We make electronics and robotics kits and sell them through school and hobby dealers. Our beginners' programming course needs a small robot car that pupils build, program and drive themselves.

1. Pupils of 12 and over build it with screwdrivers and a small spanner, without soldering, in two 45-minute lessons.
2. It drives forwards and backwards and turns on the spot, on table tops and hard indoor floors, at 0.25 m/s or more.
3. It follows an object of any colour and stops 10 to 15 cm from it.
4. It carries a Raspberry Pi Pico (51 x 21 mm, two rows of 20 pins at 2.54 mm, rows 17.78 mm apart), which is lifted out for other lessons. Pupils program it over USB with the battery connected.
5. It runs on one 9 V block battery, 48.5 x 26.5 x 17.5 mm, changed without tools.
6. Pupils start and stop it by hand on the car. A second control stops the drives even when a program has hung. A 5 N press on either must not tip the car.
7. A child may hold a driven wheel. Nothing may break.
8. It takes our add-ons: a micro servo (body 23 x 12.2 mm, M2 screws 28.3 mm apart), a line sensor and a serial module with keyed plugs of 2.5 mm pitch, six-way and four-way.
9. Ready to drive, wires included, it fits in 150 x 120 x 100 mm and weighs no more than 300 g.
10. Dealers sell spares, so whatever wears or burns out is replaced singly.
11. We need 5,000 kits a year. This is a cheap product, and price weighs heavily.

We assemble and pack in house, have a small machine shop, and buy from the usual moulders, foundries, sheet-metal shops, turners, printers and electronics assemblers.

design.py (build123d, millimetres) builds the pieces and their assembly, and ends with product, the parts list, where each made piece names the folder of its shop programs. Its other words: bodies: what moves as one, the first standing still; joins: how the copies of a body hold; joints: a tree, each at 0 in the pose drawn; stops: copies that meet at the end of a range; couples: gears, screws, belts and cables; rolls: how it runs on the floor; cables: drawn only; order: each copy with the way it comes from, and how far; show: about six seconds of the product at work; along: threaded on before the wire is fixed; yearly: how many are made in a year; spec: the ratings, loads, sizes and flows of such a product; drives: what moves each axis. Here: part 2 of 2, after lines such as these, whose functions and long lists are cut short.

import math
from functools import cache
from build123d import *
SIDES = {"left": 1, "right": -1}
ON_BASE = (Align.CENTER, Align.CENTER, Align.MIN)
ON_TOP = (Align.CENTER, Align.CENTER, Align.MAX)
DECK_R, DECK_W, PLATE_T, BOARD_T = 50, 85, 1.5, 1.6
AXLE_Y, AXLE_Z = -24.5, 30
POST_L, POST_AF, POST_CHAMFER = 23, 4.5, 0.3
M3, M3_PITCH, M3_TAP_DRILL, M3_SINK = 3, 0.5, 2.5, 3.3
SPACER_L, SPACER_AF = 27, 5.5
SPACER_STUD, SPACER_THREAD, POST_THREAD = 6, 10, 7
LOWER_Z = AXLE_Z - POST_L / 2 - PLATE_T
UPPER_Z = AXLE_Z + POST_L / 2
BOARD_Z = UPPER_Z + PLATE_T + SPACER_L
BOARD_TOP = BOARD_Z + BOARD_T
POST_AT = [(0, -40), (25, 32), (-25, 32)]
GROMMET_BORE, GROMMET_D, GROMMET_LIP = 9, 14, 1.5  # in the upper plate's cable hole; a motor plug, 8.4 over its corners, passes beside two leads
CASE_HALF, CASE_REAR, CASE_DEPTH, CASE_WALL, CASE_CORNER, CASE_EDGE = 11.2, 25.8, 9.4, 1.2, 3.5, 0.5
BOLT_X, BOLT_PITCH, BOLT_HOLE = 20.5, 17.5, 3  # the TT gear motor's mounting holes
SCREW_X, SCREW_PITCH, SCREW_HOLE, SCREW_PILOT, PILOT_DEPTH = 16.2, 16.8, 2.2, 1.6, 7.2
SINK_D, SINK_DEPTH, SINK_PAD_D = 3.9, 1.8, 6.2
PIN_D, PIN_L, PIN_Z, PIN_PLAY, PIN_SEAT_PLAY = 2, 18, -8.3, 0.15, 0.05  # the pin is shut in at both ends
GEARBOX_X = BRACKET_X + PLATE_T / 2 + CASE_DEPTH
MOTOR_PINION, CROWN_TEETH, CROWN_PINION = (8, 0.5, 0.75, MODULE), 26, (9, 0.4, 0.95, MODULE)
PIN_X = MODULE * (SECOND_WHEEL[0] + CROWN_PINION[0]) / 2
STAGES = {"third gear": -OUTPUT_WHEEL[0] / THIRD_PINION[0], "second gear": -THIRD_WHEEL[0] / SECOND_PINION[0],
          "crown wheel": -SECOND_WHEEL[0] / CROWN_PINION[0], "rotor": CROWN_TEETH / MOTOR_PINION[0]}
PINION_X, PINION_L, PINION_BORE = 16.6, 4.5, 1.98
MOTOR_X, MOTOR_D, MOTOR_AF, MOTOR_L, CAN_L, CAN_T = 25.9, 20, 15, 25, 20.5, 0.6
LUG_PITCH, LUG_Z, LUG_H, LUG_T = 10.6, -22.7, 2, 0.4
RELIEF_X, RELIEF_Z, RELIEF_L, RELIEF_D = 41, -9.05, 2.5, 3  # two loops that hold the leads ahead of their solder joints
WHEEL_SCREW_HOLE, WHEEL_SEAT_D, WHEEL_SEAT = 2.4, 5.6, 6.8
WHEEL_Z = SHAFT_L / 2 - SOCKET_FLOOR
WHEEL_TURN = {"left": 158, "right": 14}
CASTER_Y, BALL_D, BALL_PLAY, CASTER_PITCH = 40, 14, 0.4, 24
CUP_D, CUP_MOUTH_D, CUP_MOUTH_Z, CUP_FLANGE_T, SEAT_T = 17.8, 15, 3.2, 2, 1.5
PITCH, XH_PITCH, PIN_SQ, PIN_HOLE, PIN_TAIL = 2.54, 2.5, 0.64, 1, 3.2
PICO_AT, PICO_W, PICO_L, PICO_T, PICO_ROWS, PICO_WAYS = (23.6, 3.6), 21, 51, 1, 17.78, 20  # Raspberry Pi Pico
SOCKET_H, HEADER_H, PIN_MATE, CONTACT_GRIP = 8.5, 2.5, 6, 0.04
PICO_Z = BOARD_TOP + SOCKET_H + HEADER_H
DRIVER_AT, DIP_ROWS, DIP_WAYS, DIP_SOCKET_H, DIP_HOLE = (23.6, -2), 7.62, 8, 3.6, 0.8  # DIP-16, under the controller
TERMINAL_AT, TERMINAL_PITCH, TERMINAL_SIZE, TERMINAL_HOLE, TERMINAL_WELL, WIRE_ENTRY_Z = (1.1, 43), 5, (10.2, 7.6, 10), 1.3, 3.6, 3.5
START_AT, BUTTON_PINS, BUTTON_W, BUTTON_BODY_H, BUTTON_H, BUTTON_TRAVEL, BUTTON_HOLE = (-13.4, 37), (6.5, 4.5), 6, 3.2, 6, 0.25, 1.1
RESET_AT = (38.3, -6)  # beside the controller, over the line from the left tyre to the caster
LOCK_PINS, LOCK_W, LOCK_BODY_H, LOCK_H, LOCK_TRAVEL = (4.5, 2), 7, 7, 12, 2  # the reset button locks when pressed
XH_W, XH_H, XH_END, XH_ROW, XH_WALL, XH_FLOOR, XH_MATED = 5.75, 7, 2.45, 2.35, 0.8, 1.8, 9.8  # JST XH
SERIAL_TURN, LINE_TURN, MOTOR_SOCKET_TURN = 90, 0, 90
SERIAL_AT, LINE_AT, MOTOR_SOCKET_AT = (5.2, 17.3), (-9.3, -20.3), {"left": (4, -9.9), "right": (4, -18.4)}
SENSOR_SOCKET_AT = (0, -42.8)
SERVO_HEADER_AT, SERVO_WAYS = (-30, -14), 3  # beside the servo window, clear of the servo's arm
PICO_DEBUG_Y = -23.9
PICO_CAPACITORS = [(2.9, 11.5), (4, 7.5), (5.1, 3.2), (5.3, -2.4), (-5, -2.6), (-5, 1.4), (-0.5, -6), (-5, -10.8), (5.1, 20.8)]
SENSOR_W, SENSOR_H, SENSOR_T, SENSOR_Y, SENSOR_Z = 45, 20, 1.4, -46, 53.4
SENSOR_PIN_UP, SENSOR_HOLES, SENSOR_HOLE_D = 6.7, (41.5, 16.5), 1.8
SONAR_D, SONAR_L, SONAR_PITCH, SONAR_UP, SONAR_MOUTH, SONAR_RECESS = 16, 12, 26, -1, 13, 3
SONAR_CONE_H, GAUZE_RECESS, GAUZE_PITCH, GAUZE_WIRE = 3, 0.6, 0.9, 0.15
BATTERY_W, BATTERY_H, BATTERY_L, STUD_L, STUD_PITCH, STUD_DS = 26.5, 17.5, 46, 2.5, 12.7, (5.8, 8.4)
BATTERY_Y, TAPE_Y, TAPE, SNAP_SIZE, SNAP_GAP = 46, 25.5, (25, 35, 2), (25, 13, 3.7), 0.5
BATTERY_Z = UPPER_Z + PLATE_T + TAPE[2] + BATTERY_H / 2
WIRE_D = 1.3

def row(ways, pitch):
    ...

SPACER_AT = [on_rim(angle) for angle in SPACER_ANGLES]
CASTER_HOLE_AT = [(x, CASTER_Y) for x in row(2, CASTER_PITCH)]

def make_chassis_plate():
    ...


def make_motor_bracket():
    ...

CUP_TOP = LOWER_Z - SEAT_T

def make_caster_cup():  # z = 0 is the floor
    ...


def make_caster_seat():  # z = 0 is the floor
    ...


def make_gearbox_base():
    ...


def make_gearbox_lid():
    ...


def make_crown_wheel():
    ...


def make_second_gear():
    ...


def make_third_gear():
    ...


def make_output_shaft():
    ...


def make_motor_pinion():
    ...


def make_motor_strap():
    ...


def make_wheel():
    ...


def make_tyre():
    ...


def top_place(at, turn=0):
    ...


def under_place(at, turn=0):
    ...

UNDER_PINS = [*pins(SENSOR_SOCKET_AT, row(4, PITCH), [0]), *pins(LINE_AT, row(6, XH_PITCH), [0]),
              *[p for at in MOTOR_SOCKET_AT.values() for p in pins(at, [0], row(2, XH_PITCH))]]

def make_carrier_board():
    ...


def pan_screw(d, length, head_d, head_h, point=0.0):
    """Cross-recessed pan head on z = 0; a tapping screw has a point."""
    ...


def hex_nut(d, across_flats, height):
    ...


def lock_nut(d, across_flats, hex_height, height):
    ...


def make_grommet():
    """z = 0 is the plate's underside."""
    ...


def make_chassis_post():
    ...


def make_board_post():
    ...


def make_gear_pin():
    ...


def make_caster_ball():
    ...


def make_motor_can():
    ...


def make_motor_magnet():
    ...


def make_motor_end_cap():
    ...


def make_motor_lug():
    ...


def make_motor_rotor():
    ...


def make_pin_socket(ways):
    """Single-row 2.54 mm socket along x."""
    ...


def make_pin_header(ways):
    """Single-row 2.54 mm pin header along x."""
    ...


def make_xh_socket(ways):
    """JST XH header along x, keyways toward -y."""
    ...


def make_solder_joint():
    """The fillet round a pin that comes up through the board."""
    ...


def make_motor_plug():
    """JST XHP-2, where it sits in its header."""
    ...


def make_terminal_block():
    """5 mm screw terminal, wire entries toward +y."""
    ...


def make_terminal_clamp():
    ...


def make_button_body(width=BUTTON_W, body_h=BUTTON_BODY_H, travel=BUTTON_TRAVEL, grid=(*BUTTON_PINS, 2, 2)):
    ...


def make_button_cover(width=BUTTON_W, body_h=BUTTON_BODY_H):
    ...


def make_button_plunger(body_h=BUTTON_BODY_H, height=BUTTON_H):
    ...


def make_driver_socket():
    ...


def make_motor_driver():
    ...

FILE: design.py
def make_pico_board():
    with BuildPart() as board:
        with BuildSketch():
            Rectangle(PICO_W, PICO_L)
            with GridLocations(PICO_W, PITCH, 2, PICO_WAYS):  # castellations
                Circle(0.5, mode=Mode.SUBTRACT)
            with Locations((0, -PICO_L / 2)), GridLocations(PITCH, 0, 3, 1):
                Circle(0.5, mode=Mode.SUBTRACT)
            with Locations((0, PICO_DEBUG_Y)), GridLocations(PITCH, 0, 3, 1):
                Circle(PIN_HOLE / 2, mode=Mode.SUBTRACT)
            with GridLocations(PICO_ROWS, PITCH, 2, PICO_WAYS):
                Rectangle(PIN_SQ, PIN_SQ, mode=Mode.SUBTRACT)
            with GridLocations(11.4, 47, 2, 2):
                Circle(1.05, mode=Mode.SUBTRACT)
        extrude(amount=PICO_T)
    return board.part


def make_pico_header():
    with BuildPart() as header:
        with BuildSketch():
            Rectangle(PITCH, PICO_WAYS * PITCH)
            with GridLocations(PITCH, PITCH, 2, PICO_WAYS - 1):  # break-off notches
                Rectangle(0.6, 0.6, rotation=45, mode=Mode.SUBTRACT)
            with GridLocations(0, PITCH, 1, PICO_WAYS):
                Rectangle(PIN_SQ, PIN_SQ, mode=Mode.SUBTRACT)
        extrude(amount=-HEADER_H)
    return header.part


def make_pico_pin():
    with BuildPart() as pin:
        with Locations((0, 0, PICO_T)):
            Box(PIN_SQ, PIN_SQ, PICO_T + HEADER_H + PIN_MATE, align=ON_TOP)
            Cone(0.85, 0.35, 0.8, align=ON_BASE)  # solder fillet
    return pin.part


def chip(width, length, height):
    with BuildPart() as package:
        Box(width, length, height, align=ON_BASE)
    return package.part


def make_pico_usb():
    """Micro-USB B receptacle, mouth toward +y."""
    with BuildPart() as usb:
        with BuildSketch(Plane.XZ):
            Polygon((-2.8, 0), (2.8, 0), (3.75, 1), (3.75, 2.5), (-3.75, 2.5), (-3.75, 1), align=None)
        extrude(amount=5.5)
        with BuildSketch(Plane.XZ):
            Polygon((-2.7, 0.3), (2.7, 0.3), (3.45, 1.1), (3.45, 2.2), (-3.45, 2.2), (-3.45, 1.1), align=None)
        extrude(amount=4, mode=Mode.SUBTRACT)
    return usb.part


def make_pico_button():
    with BuildPart() as button:
        Box(3.3, 4.3, 1.7, align=ON_BASE)
        with BuildSketch():
            SlotOverall(3, 2.2, rotation=90)
        extrude(amount=2.5)
    return button.part


def make_sensor_board():
    with BuildPart() as board:
        with BuildSketch():
            Rectangle(SENSOR_W, SENSOR_H)
            with GridLocations(*SENSOR_HOLES, 2, 2):
                Circle(SENSOR_HOLE_D / 2, mode=Mode.SUBTRACT)
            with Locations((0, SENSOR_PIN_UP)), GridLocations(PITCH, 0, 4, 1):
                Rectangle(PIN_SQ, PIN_SQ, mode=Mode.SUBTRACT)
        extrude(amount=SENSOR_T)
    return board.part


def make_sensor_can():
    with BuildPart() as can:
        Cylinder(SONAR_D / 2, SONAR_L, align=ON_BASE)
        fillet(can.edges().sort_by(Axis.Z)[-1], 0.6)
        Cylinder(SONAR_D / 2 + 0.3, 0.6, align=ON_BASE)
        with Locations((0, 0, SONAR_L)):
            Hole(SONAR_MOUTH / 2, SONAR_RECESS + SONAR_CONE_H)
    return can.part


def make_sensor_cone():
    with BuildPart() as cone:
        Cylinder(SONAR_MOUTH / 2, SONAR_CONE_H, align=ON_BASE)
        with Locations((0, 0, SONAR_CONE_H)):
            Cone(0.5, 3.5, 2, align=ON_TOP, mode=Mode.SUBTRACT)
    return cone.part


def make_sensor_gauze():
    meshes = int(SONAR_MOUTH / GAUZE_PITCH)
    with BuildSketch() as openings:
        with GridLocations(GAUZE_PITCH, GAUZE_PITCH, meshes, meshes):
            Rectangle(GAUZE_PITCH - GAUZE_WIRE, GAUZE_PITCH - GAUZE_WIRE)
        Circle(SONAR_MOUTH / 2 - GAUZE_WIRE, mode=Mode.INTERSECT)
    with BuildPart() as gauze:
        with BuildSketch():
            Circle(SONAR_MOUTH / 2)
            add(openings.sketch, mode=Mode.SUBTRACT)
        extrude(amount=-GAUZE_WIRE)
    return gauze.part


def make_sensor_crystal():
    with BuildPart() as crystal:
        with BuildSketch():
            SlotOverall(10, 3.8)
        extrude(amount=3.5)
        fillet(crystal.edges().group_by(Axis.Z)[-1], 0.5)
    return crystal.part


def make_sensor_header():
    with BuildPart() as header:
        with BuildSketch():
            Rectangle(4 * PITCH, PITCH)
            with GridLocations(PITCH, 0, 4, 1):
                Rectangle(PIN_SQ, PIN_SQ, mode=Mode.SUBTRACT)
        extrude(amount=-HEADER_H)
    return header.part


def make_sensor_pin():
    knee, reach = SENSOR_Y - SENSOR_SOCKET_AT[1], BOARD_Z - SOCKET_H + PIN_MATE - SENSOR_Z - SENSOR_PIN_UP
    with BuildPart() as pin:
        with Locations((0, 0, SENSOR_T)):
            Box(PIN_SQ, PIN_SQ, SENSOR_T - knee + PIN_SQ / 2, align=ON_TOP)
            Cone(0.95, 0.35, 1.1, align=ON_BASE)  # solder fillet
        with Locations((0, reach / 2, knee)):
            Box(PIN_SQ, reach, PIN_SQ)
    return pin.part


def make_battery():
    """Studs along +z from z = 0."""
    with BuildPart() as battery:
        with BuildSketch():
            RectangleRounded(BATTERY_W, BATTERY_H, 2)
        extrude(amount=-BATTERY_L)
        for x, d in zip(row(2, STUD_PITCH), STUD_DS):
            with Locations((x, 0)):
                Cylinder(d / 2, STUD_L, align=ON_BASE)
    return battery.part


def make_battery_snap():
    with BuildPart() as snap:
        with BuildSketch(Plane.XY.offset(SNAP_GAP)):
            SlotOverall(*SNAP_SIZE[:2])
        extrude(amount=SNAP_SIZE[2])
        for x, d in zip(row(2, STUD_PITCH), STUD_DS):
            with Locations((x, 0)):
                Cylinder(d / 2 - 0.02, STUD_L, align=ON_BASE, mode=Mode.SUBTRACT)
    return snap.part


# ---------------------------------------------------------------- places

FLIP = Rot(180, 0, 0)
GEARBOX = {name: Plane((side * GEARBOX_X, AXLE_Y, AXLE_Z), x_dir=(0, 1, 0), z_dir=(side, 0, 0)).location for name, side in SIDES.items()}
MOTOR = {name: place * Plane((MOTOR_X, 0, 0), x_dir=(0, 1, 0), z_dir=(-1, 0, 0)).location for name, place in GEARBOX.items()}
SENSOR = Plane((0, SENSOR_Y, SENSOR_Z), x_dir=(1, 0, 0), z_dir=(0, -1, 0)).location
BATTERY = Plane((0, BATTERY_Y, BATTERY_Z), x_dir=(1, 0, 0), z_dir=(0, 1, 0)).location
PICO = Pos(*PICO_AT, PICO_Z)
PICO_FACE = PICO * Pos(0, 0, PICO_T)


def turn_of(side, stage):
    """Angle of a stage, so that all teeth mesh with the wheel as it stands."""
    angle = WHEEL_TURN[side]
    for name, ratio in STAGES.items():
        angle *= ratio
        if name == stage:
            return angle % 360


def wheel_place(side, z=0):
    return GEARBOX[side] * Pos(0, 0, z) * Rot(0, 0, WHEEL_TURN[side])


def rotor_place(side):
    return MOTOR[side] * Rot(0, 0, 180 / MOTOR_PINION[0] - turn_of(side, "rotor"))


if __name__ == "__main__":
    plate, post, bracket, spacer = make_chassis_plate(), make_chassis_post(), make_motor_bracket(), make_board_post()
    base, lid, strap, gear_pin = make_gearbox_base(), make_gearbox_lid(), make_motor_strap(), make_gear_pin()
    pinion, crown, second, third, shaft = make_motor_pinion(), make_crown_wheel(), make_second_gear(), make_third_gear(), make_output_shaft()
    can, magnet, end_cap, lug, rotor = make_motor_can(), make_motor_magnet(), make_motor_end_cap(), make_motor_lug(), make_motor_rotor()
    wheel, tyre = make_wheel(), make_tyre()
    module_socket, motor_socket, motor_plug = make_pin_socket(PICO_WAYS), make_xh_socket(2), make_motor_plug()
    terminal_clamp = make_terminal_clamp()
    pico_header, pico_pin, pico_capacitor = make_pico_header(), make_pico_pin(), chip(1.4, 0.8, 0.6)
    solder_joint, sensor_gauze = make_solder_joint(), make_sensor_gauze()
    sensor_can, sensor_cone, sensor_pin, sensor_chip = make_sensor_can(), make_sensor_cone(), make_sensor_pin(), chip(3.9, 8.7, 1.5)
    post_screw, board_screw, caster_screw = (pan_screw(M3, length, 5.6, 2.4) for length in (6, 8, 10))
    spacer_nut, caster_nut = hex_nut(M3, 5.5, 2.4), lock_nut(M3, 5.5, 2.4, 4)
    motor_bolt, motor_nut = pan_screw(2.5, 25, 5, 2.1), lock_nut(2.5, 5, 2, 2.75)  # a flat of each nut lies along the plate
    case_screw, wheel_screw = pan_screw(1.9, 14, 3.6, 1.58, 1.5), pan_screw(2.2, 8, 5, 1.3, 1.7)
    bolt_places = [GEARBOX[s] * Pos(BOLT_X, y) for s in SIDES for y in row(2, BOLT_PITCH)]
    assembly = Compound(children=[
        Pos(0, 0, LOWER_Z) * plate,  # Chassis plate-1
        Pos(0, 0, UPPER_Z) * plate,  # Chassis plate-2
        Pos(0, 0, UPPER_Z) * make_grommet(),  # Grommet-1
        *[Pos(x, y, LOWER_Z + PLATE_T) * post for x, y in POST_AT],  # Chassis post
        *[Pos(x, y, LOWER_Z) * FLIP * post_screw for x, y in POST_AT],  # Post screw
        *[Pos(x, y, UPPER_Z + PLATE_T) * post_screw for x, y in POST_AT],  # Post screw
        Pos(0, CASTER_Y) * make_caster_cup(),  # Caster cup-1
        Pos(0, CASTER_Y) * make_caster_seat(),  # Caster seat-1
        Pos(0, CASTER_Y, BALL_D / 2) * make_caster_ball(),  # Caster ball-1
        *[Pos(x, y, CUP_TOP - CUP_FLANGE_T) * FLIP * caster_screw for x, y in CASTER_HOLE_AT],  # Caster screw
        *[Pos(x, y, LOWER_Z + PLATE_T) * caster_nut for x, y in CASTER_HOLE_AT],  # Caster nut
        *[GEARBOX[s] * base for s in SIDES],  # Gearbox base
        *[GEARBOX[s] * lid for s in SIDES],  # Gearbox lid
        *[GEARBOX[s] * Pos(SCREW_X, y, SINK_DEPTH - CASE_DEPTH) * FLIP * case_screw for s in SIDES for y in row(2, SCREW_PITCH)],  # Gearbox screw
        *[GEARBOX[s] * Pos(PIN_X, 0, PIN_Z) * gear_pin for s in SIDES],  # Gear pin
        *[GEARBOX[s] * Pos(PIN_X, 0) * Rot(0, 0, turn_of(s, "crown wheel")) * crown for s in SIDES],  # Crown wheel
        *[GEARBOX[s] * Rot(0, 0, turn_of(s, "second gear")) * second for s in SIDES],  # Second gear
        *[GEARBOX[s] * Pos(PIN_X, 0) * Rot(0, 0, turn_of(s, "third gear")) * third for s in SIDES],  # Third gear
        *[wheel_place(s) * shaft for s in SIDES],  # Output shaft
        *[MOTOR[s] * can for s in SIDES],  # Motor can
        *[MOTOR[s] * Rot(0, 0, turn) * magnet for s in SIDES for turn in (0, 180)],  # Motor magnet
        *[MOTOR[s] * end_cap for s in SIDES],  # Motor end cap
        *[MOTOR[s] * Pos(x, 0) * lug for s in SIDES for x in row(2, LUG_PITCH)],  # Motor terminal
        *[rotor_place(s) * rotor for s in SIDES],  # Motor rotor
        *[rotor_place(s) * Pos(0, 0, MOTOR_X - PINION_X - PINION_L) * pinion for s in SIDES],  # Motor pinion
        *[GEARBOX[s] * strap for s in SIDES],  # Motor strap
        *[GEARBOX[s] * Pos(BOLT_X, 0, -CASE_DEPTH - PLATE_T) * bracket for s in SIDES],  # Motor bracket
        *[place * Pos(0, 0, CASE_DEPTH) * motor_bolt for place in bolt_places],  # Motor bolt
        *[place * Pos(0, 0, -CASE_DEPTH - PLATE_T) * FLIP * motor_nut for place in bolt_places],  # Motor nut
        *[wheel_place(s, WHEEL_Z) * wheel for s in SIDES],  # Wheel
        *[wheel_place(s, WHEEL_Z) * tyre for s in SIDES],  # Tyre
        *[wheel_place(s, WHEEL_Z + WHEEL_SEAT) * wheel_screw for s in SIDES],  # Wheel screw
        *[Pos(x, y, UPPER_Z + PLATE_T) * spacer for x, y in SPACER_AT],  # Board post
        *[Pos(x, y, UPPER_Z) * FLIP * spacer_nut for x, y in SPACER_AT],  # Board post nut
        *[Pos(x, y, BOARD_TOP) * board_screw for x, y in SPACER_AT],  # Board screw
        Pos(0, 0, BOARD_Z) * make_carrier_board(),  # Carrier board-1
        *[top_place((PICO_AT[0] + x, PICO_AT[1]), 90) * module_socket for x in row(2, PICO_ROWS)],  # Module socket
        top_place(DRIVER_AT) * make_driver_socket(),  # Driver socket-1
        top_place(DRIVER_AT) * Pos(0, 0, DIP_SOCKET_H) * make_motor_driver(),  # Motor driver-1
        top_place(TERMINAL_AT) * make_terminal_block(),  # Terminal block-1
        *[top_place(TERMINAL_AT) * Pos(x, 0) * terminal_clamp for x in row(2, TERMINAL_PITCH)],  # Terminal clamp
        top_place(START_AT) * make_button_body(),  # Button body-1
        top_place(START_AT) * make_button_cover(),  # Button cover-1
        top_place(START_AT) * make_button_plunger(),  # Button plunger-1
        top_place(RESET_AT) * make_button_body(LOCK_W, LOCK_BODY_H, LOCK_TRAVEL, (*LOCK_PINS, 2, 3)),  # Lock button body-1
        top_place(RESET_AT) * make_button_cover(LOCK_W, LOCK_BODY_H),  # Lock button cover-1
        top_place(RESET_AT) * make_button_plunger(LOCK_BODY_H, LOCK_H),  # Lock button plunger-1
        top_place(SERIAL_AT, SERIAL_TURN) * make_xh_socket(4),  # Serial socket-1
        top_place(SERVO_HEADER_AT) * make_pin_header(SERVO_WAYS),  # Servo header-1
        under_place(LINE_AT, LINE_TURN) * make_xh_socket(6),  # Line sensor socket-1
        *[under_place(MOTOR_SOCKET_AT[s], MOTOR_SOCKET_TURN) * motor_socket for s in SIDES],  # Motor socket
        *[under_place(MOTOR_SOCKET_AT[s], MOTOR_SOCKET_TURN) * motor_plug for s in SIDES],  # Motor plug
        under_place(SENSOR_SOCKET_AT) * make_pin_socket(4),  # Sensor socket-1
        *[top_place(at) * solder_joint for at in UNDER_PINS],  # Solder joint
        PICO * make_pico_board(),  # Controller board-1
        *[PICO * Pos(x, 0) * pico_header for x in row(2, PICO_ROWS)],  # Controller header
        *[PICO * Pos(x, y) * pico_pin for x in row(2, PICO_ROWS) for y in row(PICO_WAYS, PITCH)],  # Controller pin
        PICO_FACE * Pos(0, -0.5) * chip(7, 7, 0.9),  # Controller processor-1
        PICO_FACE * Pos(-3.8, 6.3) * chip(3, 2, 0.6),  # Controller flash-1
        PICO_FACE * Pos(4.5, 16) * chip(3.2, 6, 1.4),  # Controller converter-1
        PICO_FACE * Pos(-2, -9.5) * chip(3.2, 2.5, 0.8),  # Controller crystal-1
        *[PICO_FACE * Pos(x, y) * pico_capacitor for x, y in PICO_CAPACITORS],  # Controller capacitor
        PICO_FACE * Pos(-5.4, 20.8) * chip(1.6, 0.9, 0.7),  # Controller LED-1
        PICO_FACE * Pos(-3.4, 13.5) * make_pico_button(),  # Controller boot key-1
        PICO_FACE * Pos(0, PICO_L / 2 + 1.3) * make_pico_usb(),  # Controller USB socket-1
        SENSOR * make_sensor_board(),  # Sensor board-1
        *[SENSOR * Pos(x, SONAR_UP, SENSOR_T) * sensor_can for x in row(2, SONAR_PITCH)],  # Sensor can
        *[SENSOR * Pos(x, SONAR_UP, SENSOR_T + SONAR_L - SONAR_RECESS - SONAR_CONE_H) * sensor_cone for x in row(2, SONAR_PITCH)],  # Sensor cone
        *[SENSOR * Pos(x, SONAR_UP, SENSOR_T + SONAR_L - GAUZE_RECESS) * sensor_gauze for x in row(2, SONAR_PITCH)],  # Sensor gauze
        SENSOR * Pos(0, -7.3, SENSOR_T) * make_sensor_crystal(),  # Sensor crystal-1
        SENSOR * Pos(0, SENSOR_PIN_UP) * make_sensor_header(),  # Sensor header-1
        *[SENSOR * Pos(x, SENSOR_PIN_UP) * sensor_pin for x in row(4, PITCH)],  # Sensor pin
        *[SENSOR * Pos(x, -1) * FLIP * sensor_chip for x in row(3, 14)],  # Sensor chip
        Pos(0, TAPE_Y, UPPER_Z + PLATE_T) * chip(*TAPE),  # Battery tape-1
        BATTERY * make_battery(),  # Battery-1
        BATTERY * make_battery_snap(),  # Battery snap-1
    ])


# ---------------------------------------------------------------- the product

def copies(name, *numbers):
    return [f"{name}-{n}" for n in numbers]


def made(folder, material, finish):
    return {"folder": folder, "material": material, "finish": finish}


def unit(bought, parts):
    """The parts of one bought unit: finish, material and grams of each."""
    return {name: {"bought": bought, "finish": finish, "material": material, "grams": grams} for name, (finish, material, grams) in parts.items()}


def thread(male, d, pitch, start, end):
    return {"male": male, "d": d, "pitch": pitch, "from": [0, 0, start], "to": [0, 0, end]}


def way(*points):
    return [["chassis", list(at), list(heading)] for at, heading in points]


RED, YELLOW, BLACK, WHITE = "#c8242b plastic", "#f2d024 plastic", "black plastic", "#f1efe6 plastic"
ANODISED = "#8e1f2b anodised aluminium"
UP, DOWN, FORWARD, REARWARD = [0, 0, 1], [0, 0, -1], [0, -1, 0], [0, 1, 0]
GEARS = {"third gear": "Third gear", "second gear": "Second gear", "crown wheel": "Crown wheel"}
NUMBER = {"left": 1, "right": 2}
STALL_TORQUE = 0.196  # the gear motor's own, at 6 V
GEAR_MOTOR = f"TT gear motor 1:48 with 100 mm leads, 6 V, 200 rpm free, {STALL_TORQUE} N m and 1.2 A stalled"
BUTTONS = {"start button": ("Button", START_AT, BUTTON_H, BUTTON_TRAVEL), "reset button": ("Lock button", RESET_AT, LOCK_H, LOCK_TRAVEL)}
CONTROLLER = [*copies("Controller header", 1, 2), *copies("Controller pin", *range(1, 2 * PICO_WAYS + 1)),
              *copies("Controller capacitor", *range(1, len(PICO_CAPACITORS) + 1)),
              *[f"Controller {part}-1" for part in ("board", "processor", "flash", "converter", "crystal", "LED", "boot key", "USB socket")]]
RANGER = ["Sensor board-1", "Sensor crystal-1", "Sensor header-1", *copies("Sensor can", 1, 2), *copies("Sensor cone", 1, 2),
          *copies("Sensor gauze", 1, 2), *copies("Sensor pin", 1, 2, 3, 4), *copies("Sensor chip", 1, 2, 3)]
TOP_PARTS = [*copies("Module socket", 1, 2), "Driver socket-1", "Serial socket-1", "Servo header-1"]
UNDER_PARTS = ["Line sensor socket-1", *copies("Motor socket", 1, 2), "Sensor socket-1"]
SOLDER_JOINTS = copies("Solder joint", *range(1, len(UNDER_PINS) + 1))


def drive_bodies(side):
    n = NUMBER[side]
    return {f"{side} wheel": [f"Output shaft-{n}", f"Wheel-{n}", f"Tyre-{n}", f"Wheel screw-{n}"],
            **{f"{side} {stage}": [f"{piece}-{n}"] for stage, piece in GEARS.items()},
            f"{side} rotor": [f"Motor rotor-{n}", f"Motor pinion-{n}"]}


def drive_joints(side):
    x = SIDES[side] * GEARBOX_X
    axes = {"wheel": (0, [1, 0, 0]), "third gear": (PIN_X, [1, 0, 0]), "second gear": (0, [1, 0, 0]), "crown wheel": (PIN_X, [1, 0, 0]),
            "rotor": (MOTOR_X, [0, SIDES[side], 0])}
    return [{"name": f"{side} {name}", "type": "hinge", "on": "chassis", "moves": f"{side} {name}", "at": [x, AXLE_Y + back, AXLE_Z], "axis": axis}
            for name, (back, axis) in axes.items()]


def drive_couples(side):
    train = [("wheel", "Output shaft"), *GEARS.items(), ("rotor", "Motor pinion")]
    return [{"follows": f"{side} {stage}", "drive": f"{side} {before}", "ratio": STAGES[stage], "between": [f"{piece}-{NUMBER[side]}", f"{other}-{NUMBER[side]}"]}
            for (before, other), (stage, piece) in zip(train, train[1:])]


def drive_order(side):
    n, outward, inward = NUMBER[side], [SIDES[side], 0, 0], [-SIDES[side], 0, 0]
    pair = (2 * n - 1, 2 * n)
    gear_motor = [*(f"{part}-{n}" for part in ("Gearbox base", "Gearbox lid", "Gear pin", *GEARS.values(), "Output shaft", "Motor pinion",
                                              "Motor can", "Motor end cap", "Motor rotor", "Motor strap")),
                  *copies("Gearbox screw", *pair), *copies("Motor magnet", *pair), *copies("Motor terminal", *pair)]
    return [
        {"group": f"{side} road wheel", "steps": [{"put": [f"Wheel-{n}"]}, {"put": [f"Tyre-{n}"], "from": outward, "travel": 12}]},
        {"group": f"{side} drive", "steps": [
            {"put": gear_motor},
            {"put": [f"Motor bracket-{n}"], "from": inward, "travel": 15},
            {"put": copies("Motor bolt", *pair), "from": outward, "travel": 35},
            {"put": copies("Motor nut", *pair), "from": inward, "travel": 12},
            {"put": [f"@{side} road wheel"], "from": outward, "travel": 15},
            {"put": [f"Wheel screw-{n}"], "from": outward, "travel": 12}]},
        {"put": [f"@{side} drive"], "from": UP, "travel": 50}]


# The motor leads are about 100 long; what is over lies in a loop above the upper plate, so that the board can be lifted and unplugged
SLACK = {("left", 1): [((9, -6, 50), (1, -0.4, -0.1)), ((18, -14, 48), (0, -1, 0.1)), ((10, -20, 50), (-1, 0.2, 0.2))],
         ("left", -1): [((8, -3, 51), (1, 0, -0.1)), ((18, -12, 50), (-0.3, -1, 0.1)), ((8, -15, 53), (-1, 0.6, 0.3))],
         ("right", 1): [((-4, -11, 50), (-0.9, -0.9, -0.1)), ((-2, -27, 49.5), (1, -0.4, 0.4)), ((4, -25, 53), (0.5, 0.9, 0.5))],
         ("right", -1): [((-7, -11, 49.5), (-0.3, -1, -0.1)), ((-5, -26, 47), (1, -0.8, 0)), ((3, -26, 50), (1, 1, 0.7))]}
BATTERY_LOOP = {1: [((-19, 55, 51.5), (0, 0.8, -0.2)), ((-12, 62, 52), (0.9, 0.1, 0.4)), ((-5.5, 59.5, 65), (0, 0.1, 1)), ((0, 60.5, 77.5), (1, -0.5, 0.3))],
                -1: [((-19.5, 56, 55), (0, 1, 0.1)), ((-12, 63.5, 56), (1, 0.1, 0.2)), ((-4.5, 63, 66.5), (0.1, 0.1, 0.9)), ((-3, 58, 80), (0.3, -1, 0.2))]}


def motor_leads(side):
    """From the motor's terminals through the strap's loops and the grommet to the plug. Both motors are wired alike, and the right one lies turned over."""
    s, (plug_x, plug_y) = SIDES[side], MOTOR_SOCKET_AT[side]
    x, lug_y, loop_y = s * (GEARBOX_X + RELIEF_Z), AXLE_Y + MOTOR_X - LUG_Z - LUG_T / 2, AXLE_Y + RELIEF_X
    leads = []
    for pole, finish in ((1, RED), (-1, BLACK)):
        high = s * pole
        z, hole_x = AXLE_Z + high * LUG_PITCH / 2, s * (1.5 + high * 0.75)
        leads.append({"d": WIRE_D, "finish": finish, "through": way(
            ((x, lug_y, z), FORWARD), ((x, loop_y, z), FORWARD), ((hole_x + s * 7, 6, AXLE_Z + high * 2.5), (-s, -0.8, 0)),
            ((hole_x, -1.3, UPPER_Z - GROMMET_LIP), (0, -0.25, 1)), ((hole_x, -2.5, UPPER_Z + PLATE_T + GROMMET_LIP), (0, -0.3, 1)),
            *SLACK[side, pole], ((plug_x, plug_y - pole * XH_PITCH / 2, BOARD_Z - XH_MATED), UP))})
    return leads


def battery_lead(pole, finish):
    """From the snap in a slack loop behind the tail, over the board's rear edge and into the terminal, whose screw clamps it."""
    x, z, entry_z = TERMINAL_AT[0] + pole * TERMINAL_PITCH / 2, BATTERY_Z - pole * 0.8, BOARD_TOP + WIRE_ENTRY_Z
    snap_y = BATTERY_Y + SNAP_GAP + SNAP_SIZE[2] / 2
    return {"d": WIRE_D, "finish": finish, "through": way(
        ((-SNAP_SIZE[0] / 2, snap_y, z), (-1, 0, 0)), *BATTERY_LOOP[pole],
        ((x, TERMINAL_AT[1] + TERMINAL_SIZE[1] / 2, entry_z), FORWARD), ((x, TERMINAL_AT[1] + TERMINAL_WELL / 2, entry_z), FORWARD))}


product = {
    "name": "Two-wheel educational robot car",
    "yearly": 5000,
    "pieces": {
        "Chassis plate": made("chassis_plate", "aluminium 5052-H32", ANODISED),
        "Motor bracket": made("motor_bracket", "aluminium 5052-H32", ANODISED),
        "Wheel": made("wheel", "ABS", BLACK),
        "Tyre": made("tyre", "rubber NR", "black rubber"),
        "Carrier board": made("carrier_board", "FR4", "#1c1d1f plastic"),  # the finish is black solder mask
        "Chassis post": {"bought": "brass hexagon spacer M3 x 23, female-female", "finish": "brass", "material": "brass",
                         "threads": [thread(False, M3, M3_PITCH, 0, POST_THREAD), thread(False, M3, M3_PITCH, POST_L, POST_L - POST_THREAD)]},
        "Post screw": {"bought": "ISO7045 M3x6"},
        "Caster screw": {"bought": "ISO7045 M3x10"},
        "Caster nut": {"bought": "ISO10511 M3"},
        "Motor bolt": {"bought": "ISO7045 M2.5x25"},
        "Motor nut": {"bought": "ISO10511 M2.5"},
        "Wheel screw": {"bought": "flanged pan head tapping screw 2.2 x 8", "finish": "zinc steel", "material": "steel", "threads": [thread(True, 2.2, -0.8, 0, -8)]},
        "Board post": {"bought": "nylon hexagon spacer M3 x 27, male-female", "finish": BLACK, "material": "PA6",
                       "threads": [thread(True, M3, M3_PITCH, 0, -SPACER_STUD), thread(False, M3, M3_PITCH, SPACER_L, SPACER_L - SPACER_THREAD)]},
        "Board post nut": {"bought": "nylon hexagon nut M3", "finish": BLACK, "material": "PA6", "threads": [thread(False, M3, M3_PITCH, 0, 2.4)]},
        "Board screw": {"bought": "nylon pan head screw M3 x 8", "finish": BLACK, "material": "PA6", "threads": [thread(True, M3, M3_PITCH, 0, -8)]},
        **unit("rubber grommet 9 x 11 x 14, for 1.5 mm sheet", {"Grommet": ("black rubber", "rubber", 0.5)}),
        **unit("plastic ball caster, 14 mm ball, 17 high, two M3 holes 24 apart", {
            "Caster cup": (BLACK, "ABS", 1.4), "Caster seat": (BLACK, "ABS", 0.9), "Caster ball": (WHITE, "acetal (POM)", 2)}),
        "Gearbox screw": {"bought": GEAR_MOTOR, "finish": "zinc steel", "material": "steel", "grams": 0.4, "threads": [thread(True, 1.9, -0.7, 0, -14)]},
        **unit(GEAR_MOTOR, {
            "Gearbox base": (YELLOW, "ABS", 3.6), "Gearbox lid": (YELLOW, "ABS", 3.4),
            "Gear pin": ("zinc steel", "steel", 0.4), "Motor pinion": (WHITE, "PA6", 0.06), "Crown wheel": (WHITE, "acetal (POM)", 0.4),
            "Second gear": (WHITE, "PA6", 0.7), "Third gear": (WHITE, "acetal (POM)", 0.4), "Output shaft": (WHITE, "acetal (POM)", 1.7),
            "Motor strap": ("clear", "TPE", 0.4),
            "Motor can": ("zinc steel", "steel", 6), "Motor magnet": ("blackened steel", "ferrite", 2), "Motor end cap": (BLACK, "PA6", 1.2),
            "Motor terminal": ("brass", "brass", 0.01), "Motor rotor": ("copper", "steel", 5.6)}),
        **unit("pin socket 1 x 20, 2.54 mm", {"Module socket": (BLACK, "PBT-GF30", 1.6)}),
        **unit("pin socket 1 x 4, 2.54 mm", {"Sensor socket": (BLACK, "PBT-GF30", 0.3)}),
        **unit("IC socket DIP-16", {"Driver socket": (BLACK, "PBT-GF30", 0.7)}),
        **unit("L293NE motor driver chip, 1 A a channel, with thermal shutdown", {"Motor driver": (BLACK, "epoxy", 1)}),
        **unit("screw terminal block, 2 poles, 5 mm", {"Terminal block": ("#1e90d8 plastic", "PA6", 0.6), "Terminal clamp": ("zinc steel", "brass", 0.5)}),
        **unit("tactile push button switch 6 x 6 x 6", {
            "Button body": (BLACK, "PA6", 0.15), "Button cover": ("stainless steel", "steel", 0.05), "Button plunger": (BLACK, "PA6", 0.05)}),
        **unit("self-locking push button switch 7 x 7 x 12", {
            "Lock button body": (BLACK, "PA6", 0.4), "Lock button cover": ("stainless steel", "steel", 0.1), "Lock button plunger": (RED, "PA6", 0.1)}),
        **unit("pin header 1 x 3, 2.54 mm", {"Servo header": (BLACK, "PBT-GF30", 0.2)}),
        **unit("JST XH connector B4B-XH-A", {"Serial socket": (WHITE, "PA6", 0.4)}),
        **unit("JST XH connector B6B-XH-A", {"Line sensor socket": (WHITE, "PA6", 0.5)}),
        **unit("JST XH connector B2B-XH-A, 3 A", {"Motor socket": (WHITE, "PA6", 0.2)}),
        **unit("JST XH plug XHP-2, 3 A", {"Motor plug": (WHITE, "PA6", 0.2)}),
        **unit("lead-free solder SAC305", {"Solder joint": ("zinc steel", "tin", 0.01)}),
        **unit("Raspberry Pi Pico controller module with pin headers", {
            "Controller board": ("#2f8a57 paint", "FR4", 2.2), "Controller header": (BLACK, "PBT-GF30", 0.4), "Controller pin": ("zinc steel", "brass", 0.04),
            "Controller processor": (BLACK, "epoxy", 0.1), "Controller flash": (BLACK, "epoxy", 0.02), "Controller converter": (BLACK, "epoxy", 0.1),
            "Controller crystal": ("stainless steel", "steel", 0.02), "Controller LED": ("#efe9a0 plastic", "epoxy", 0.01),
            "Controller capacitor": ("#b9a58a plastic", "ceramic", 0.005), "Controller boot key": (WHITE, "PA6", 0.05), "Controller USB socket": ("stainless steel", "steel", 0.3)}),
        **unit("HC-SR04 ultrasonic distance sensor module 5 V 15 mA", {
            "Sensor board": ("#1673a8 paint", "FR4", 2.6), "Sensor can": ("aluminium", "aluminium", 2), "Sensor cone": ("#55554f paint", "aluminium", 0.4),
            "Sensor crystal": ("stainless steel", "steel", 0.5), "Sensor header": (BLACK, "PBT-GF30", 0.1), "Sensor pin": ("zinc steel", "brass", 0.05),
            "Sensor gauze": ("blackened steel", "steel", 0.05), "Sensor chip": (BLACK, "epoxy", 0.15)}),
        **unit("double-sided reusable acrylic gel tape 25 x 35 x 2", {"Battery tape": ("clear", "foam", 1.5)}),
        **unit("9 V block battery 6LR61, 550 mAh", {"Battery": ("#18181a paint", "steel", 45)}),
        **unit("9 V battery snap connector with leads", {"Battery snap": (BLACK, "PVC", 2)}),
    },
    "bodies": {"chassis": ["Chassis plate-1"], **drive_bodies("left"), **drive_bodies("right"), "caster ball": ["Caster ball-1"],
               **{name: [f"{piece} plunger-1"] for name, (piece, *_) in BUTTONS.items()}},
    "joins": [
        *[[f"Tyre-{n}", f"Wheel-{n}", "press"] for n in NUMBER.values()],  # stretched over the ridge
        *[[f"Motor pinion-{n}", f"Motor rotor-{n}", "press"] for n in NUMBER.values()],  # on the knurl
        *[[part, "Carrier board-1", "solder"] for part in TOP_PARTS + UNDER_PARTS + SOLDER_JOINTS + copies("Terminal clamp", 1, 2) + ["Button body-1", "Lock button body-1"]],
        *[[part, "Controller board-1", "solder"] for part in CONTROLLER if "header" not in part and "board" not in part],
        *[[clamp, "Terminal block-1", "press"] for clamp in copies("Terminal clamp", 1, 2)],
        ["Grommet-1", "Chassis plate-2", "snap"],
        # plugged into sprung contacts, and pulled out again by hand
        *[[f"Controller pin-{n + 1}", f"Module socket-{n // PICO_WAYS + 1}", "press"] for n in range(2 * PICO_WAYS)],
        *[[pin, "Sensor socket-1", "press"] for pin in copies("Sensor pin", 1, 2, 3, 4)],
        *[[f"Motor plug-{n}", f"Motor socket-{n}", "press"] for n in NUMBER.values()],
        ["Motor driver-1", "Driver socket-1", "press"], ["Battery snap-1", "Battery-1", "press"],
        *[[f"Motor magnet-{n}", f"Motor can-{(n + 1) // 2}", "glue"] for n in (1, 2, 3, 4)],
        # the kit has no holder: the battery clings to weak tape, which stays on the plate; it is tipped up by its rear end and drawn out
        ["Battery tape-1", "Chassis plate-2", "glue"], ["Battery-1", "Battery tape-1", "glue"],
    ],
    "joints": [
        *drive_joints("left"), *drive_joints("right"),
        {"name": "caster", "type": "ball", "on": "chassis", "moves": "caster ball", "at": [0, CASTER_Y, BALL_D / 2], "axis": [1, 0, 0]},
        *[{"name": name, "type": "slide", "on": "chassis", "moves": name, "at": [*at, BOARD_TOP + height], "axis": DOWN, "range": [0, travel]}
          for name, (_, at, height, travel) in BUTTONS.items()],
    ],
    # the start button's dome and the reset button's spring and latch aren't drawn
    "stops": [{"joint": name, "at": at, "between": [f"{piece} plunger-1", f"{piece} {part}-1"]}
              for name, (piece, _, _, travel) in BUTTONS.items() for at, part in ((0, "cover"), (travel, "body"))],
    "couples": [*drive_couples("left"), *drive_couples("right")],
    # What a fresh battery gives through the driver at full duty: 0.65 A to each of two stalled motors, about half their stall current at 6 V,
    # and 5.6 V to free ones. The kit's program keeps to 60% of that. Rated is an estimate, a quarter of the peak, at which the tyres slip.
    "drives": [{"joint": f"{side} wheel", "by": [f"Motor can-{n}", f"Motor rotor-{n}"], "rated": 0.025, "peak": 0.1, "speed": 1100} for side, n in NUMBER.items()],
    "rolls": {"along": FORWARD, "wheels": [[f"{side} wheel", f"Tyre-{n}"] for side, n in NUMBER.items()] + [["caster.turn", "Caster ball-1"]]},
    # 9 V block, snap leads, terminal. The kit has no power switch: the snap is pulled off at the tail. From the terminal, two branches:
    # 9 V, 0.5 A running, 0.7 A at rated torque: resettable fuse against shorts (holds 0.75 A, trips at 1.5 A), reverse diode,
    # motor side of the L293NE (1 A a channel, 2 W), eight clamp diodes.
    # One held wheel draws 0.85 A, both 1.3 A. At 60% duty the driver then loses about 2 W, and it shuts down if it overheats.
    # 5 V, 0.1 A: a fuse (0.2 A), a diode and 220 uF of its own, then a low-dropout regulator, for the driver's logic, the sensor and, through a diode,
    # the controller. It holds 5 V when both motors start at 60% duty on a part-used battery (7.8 V, 3.5 ohm).
    # 3.3 V, 0.05 A: the controller's own converter, for the button's pull-up, the serial socket and the line sensor socket.
    # Servo header: signal, 5 V in the middle, ground. Its own 5 V regulator, behind the motor side's fuse and diode, is limited to 0.3 A;
    # programs move the servo only while the car stands.
    # Left motor: driver outputs 1 and 2, rear motor socket, red and black lead. Right motor: outputs 3 and 4, front socket, poles swapped. Duty 60% at most.
    # The sensor plugs straight into the board; its echo is divided down to 3.3 V. There are no brakes, encoders or fans.
    # Start/stop is read by the controller, which drops both enables. Reset locks and holds the controller in reset, so that their pull-downs
    # cut the drives whatever the program does, until it is released by hand; the kit's program then waits for start.
    "cables": [*motor_leads("left"), *motor_leads("right"), battery_lead(1, RED), battery_lead(-1, BLACK)],
    "order": [
        {"put": ["Chassis plate-1"]},
        {"put": ["Caster cup-1", "Caster seat-1", "Caster ball-1"], "from": DOWN, "travel": 15},
        {"put": copies("Caster screw", 1, 2), "from": DOWN, "travel": 25},
        {"put": copies("Caster nut", 1, 2), "from": UP, "travel": 10},
        {"put": copies("Chassis post", 1, 2, 3), "from": UP, "travel": 10},
        {"put": copies("Post screw", 1, 2, 3), "from": DOWN, "travel": 25},
        *drive_order("left"), *drive_order("right"),
        {"group": "upper deck", "steps": [
            {"put": ["Chassis plate-2"]},
            {"put": ["Grommet-1"], "from": UP, "travel": 8},  # the motor plugs are passed through it, one after the other, before the deck goes on
            {"put": copies("Board post", 1, 2, 3, 4), "from": UP, "travel": 12},
            {"put": copies("Board post nut", 1, 2, 3, 4), "from": DOWN, "travel": 10}]},
        {"put": ["@upper deck"], "from": UP, "travel": 30},
        {"put": copies("Post screw", 4, 5, 6), "from": UP, "travel": 35},
        {"put": ["Battery tape-1"], "from": UP, "travel": 10},
        {"group": "board", "steps": [
            {"put": ["Carrier board-1"]},
            {"put": TOP_PARTS, "from": UP, "travel": 12},
            {"put": ["Terminal block-1", *copies("Terminal clamp", 1, 2)], "from": UP, "travel": 15},
            *[{"put": [f"{piece} {part}-1" for part in ("body", "cover", "plunger")], "from": UP, "travel": 15} for piece, *_ in BUTTONS.values()],
            {"put": UNDER_PARTS, "from": DOWN, "travel": 12},
            {"put": SOLDER_JOINTS, "from": UP, "travel": 5},
            {"put": copies("Motor plug", 1, 2), "from": DOWN, "travel": 12},  # on their leads, with the board held just over its posts
            {"put": RANGER, "from": DOWN, "travel": 15}]},
        {"put": ["@board"], "from": UP, "travel": 35},
        {"put": copies("Board screw", 1, 2, 3, 4), "from": UP, "travel": 20},
        {"put": ["Motor driver-1"], "from": UP, "travel": 15},
        {"put": CONTROLLER, "from": UP, "travel": 15},
        {"put": ["Battery-1"], "path": [[0, 0, 3], [0, 60, 0]]},
        {"put": ["Battery snap-1"], "from": REARWARD, "travel": 10},
    ],
    "show": [
        {"move": {"start button": BUTTON_TRAVEL}, "seconds": 0.3}, {"move": {"start button": 0}, "seconds": 0.3},
        {"move": {"roll": 200}, "seconds": 2.2}, {"move": {"roll": 200}, "seconds": 0.6}, {"move": {"roll": 80}, "seconds": 1.4}, {"move": {"roll": 160}, "seconds": 1.2},
    ],
    "spec": {"grams": 250, "volts": 9, "size": [109, 110, 86], "loads": [{"joint": f"{side} wheel", "newton_metres": STALL_TORQUE} for side in SIDES]},
}
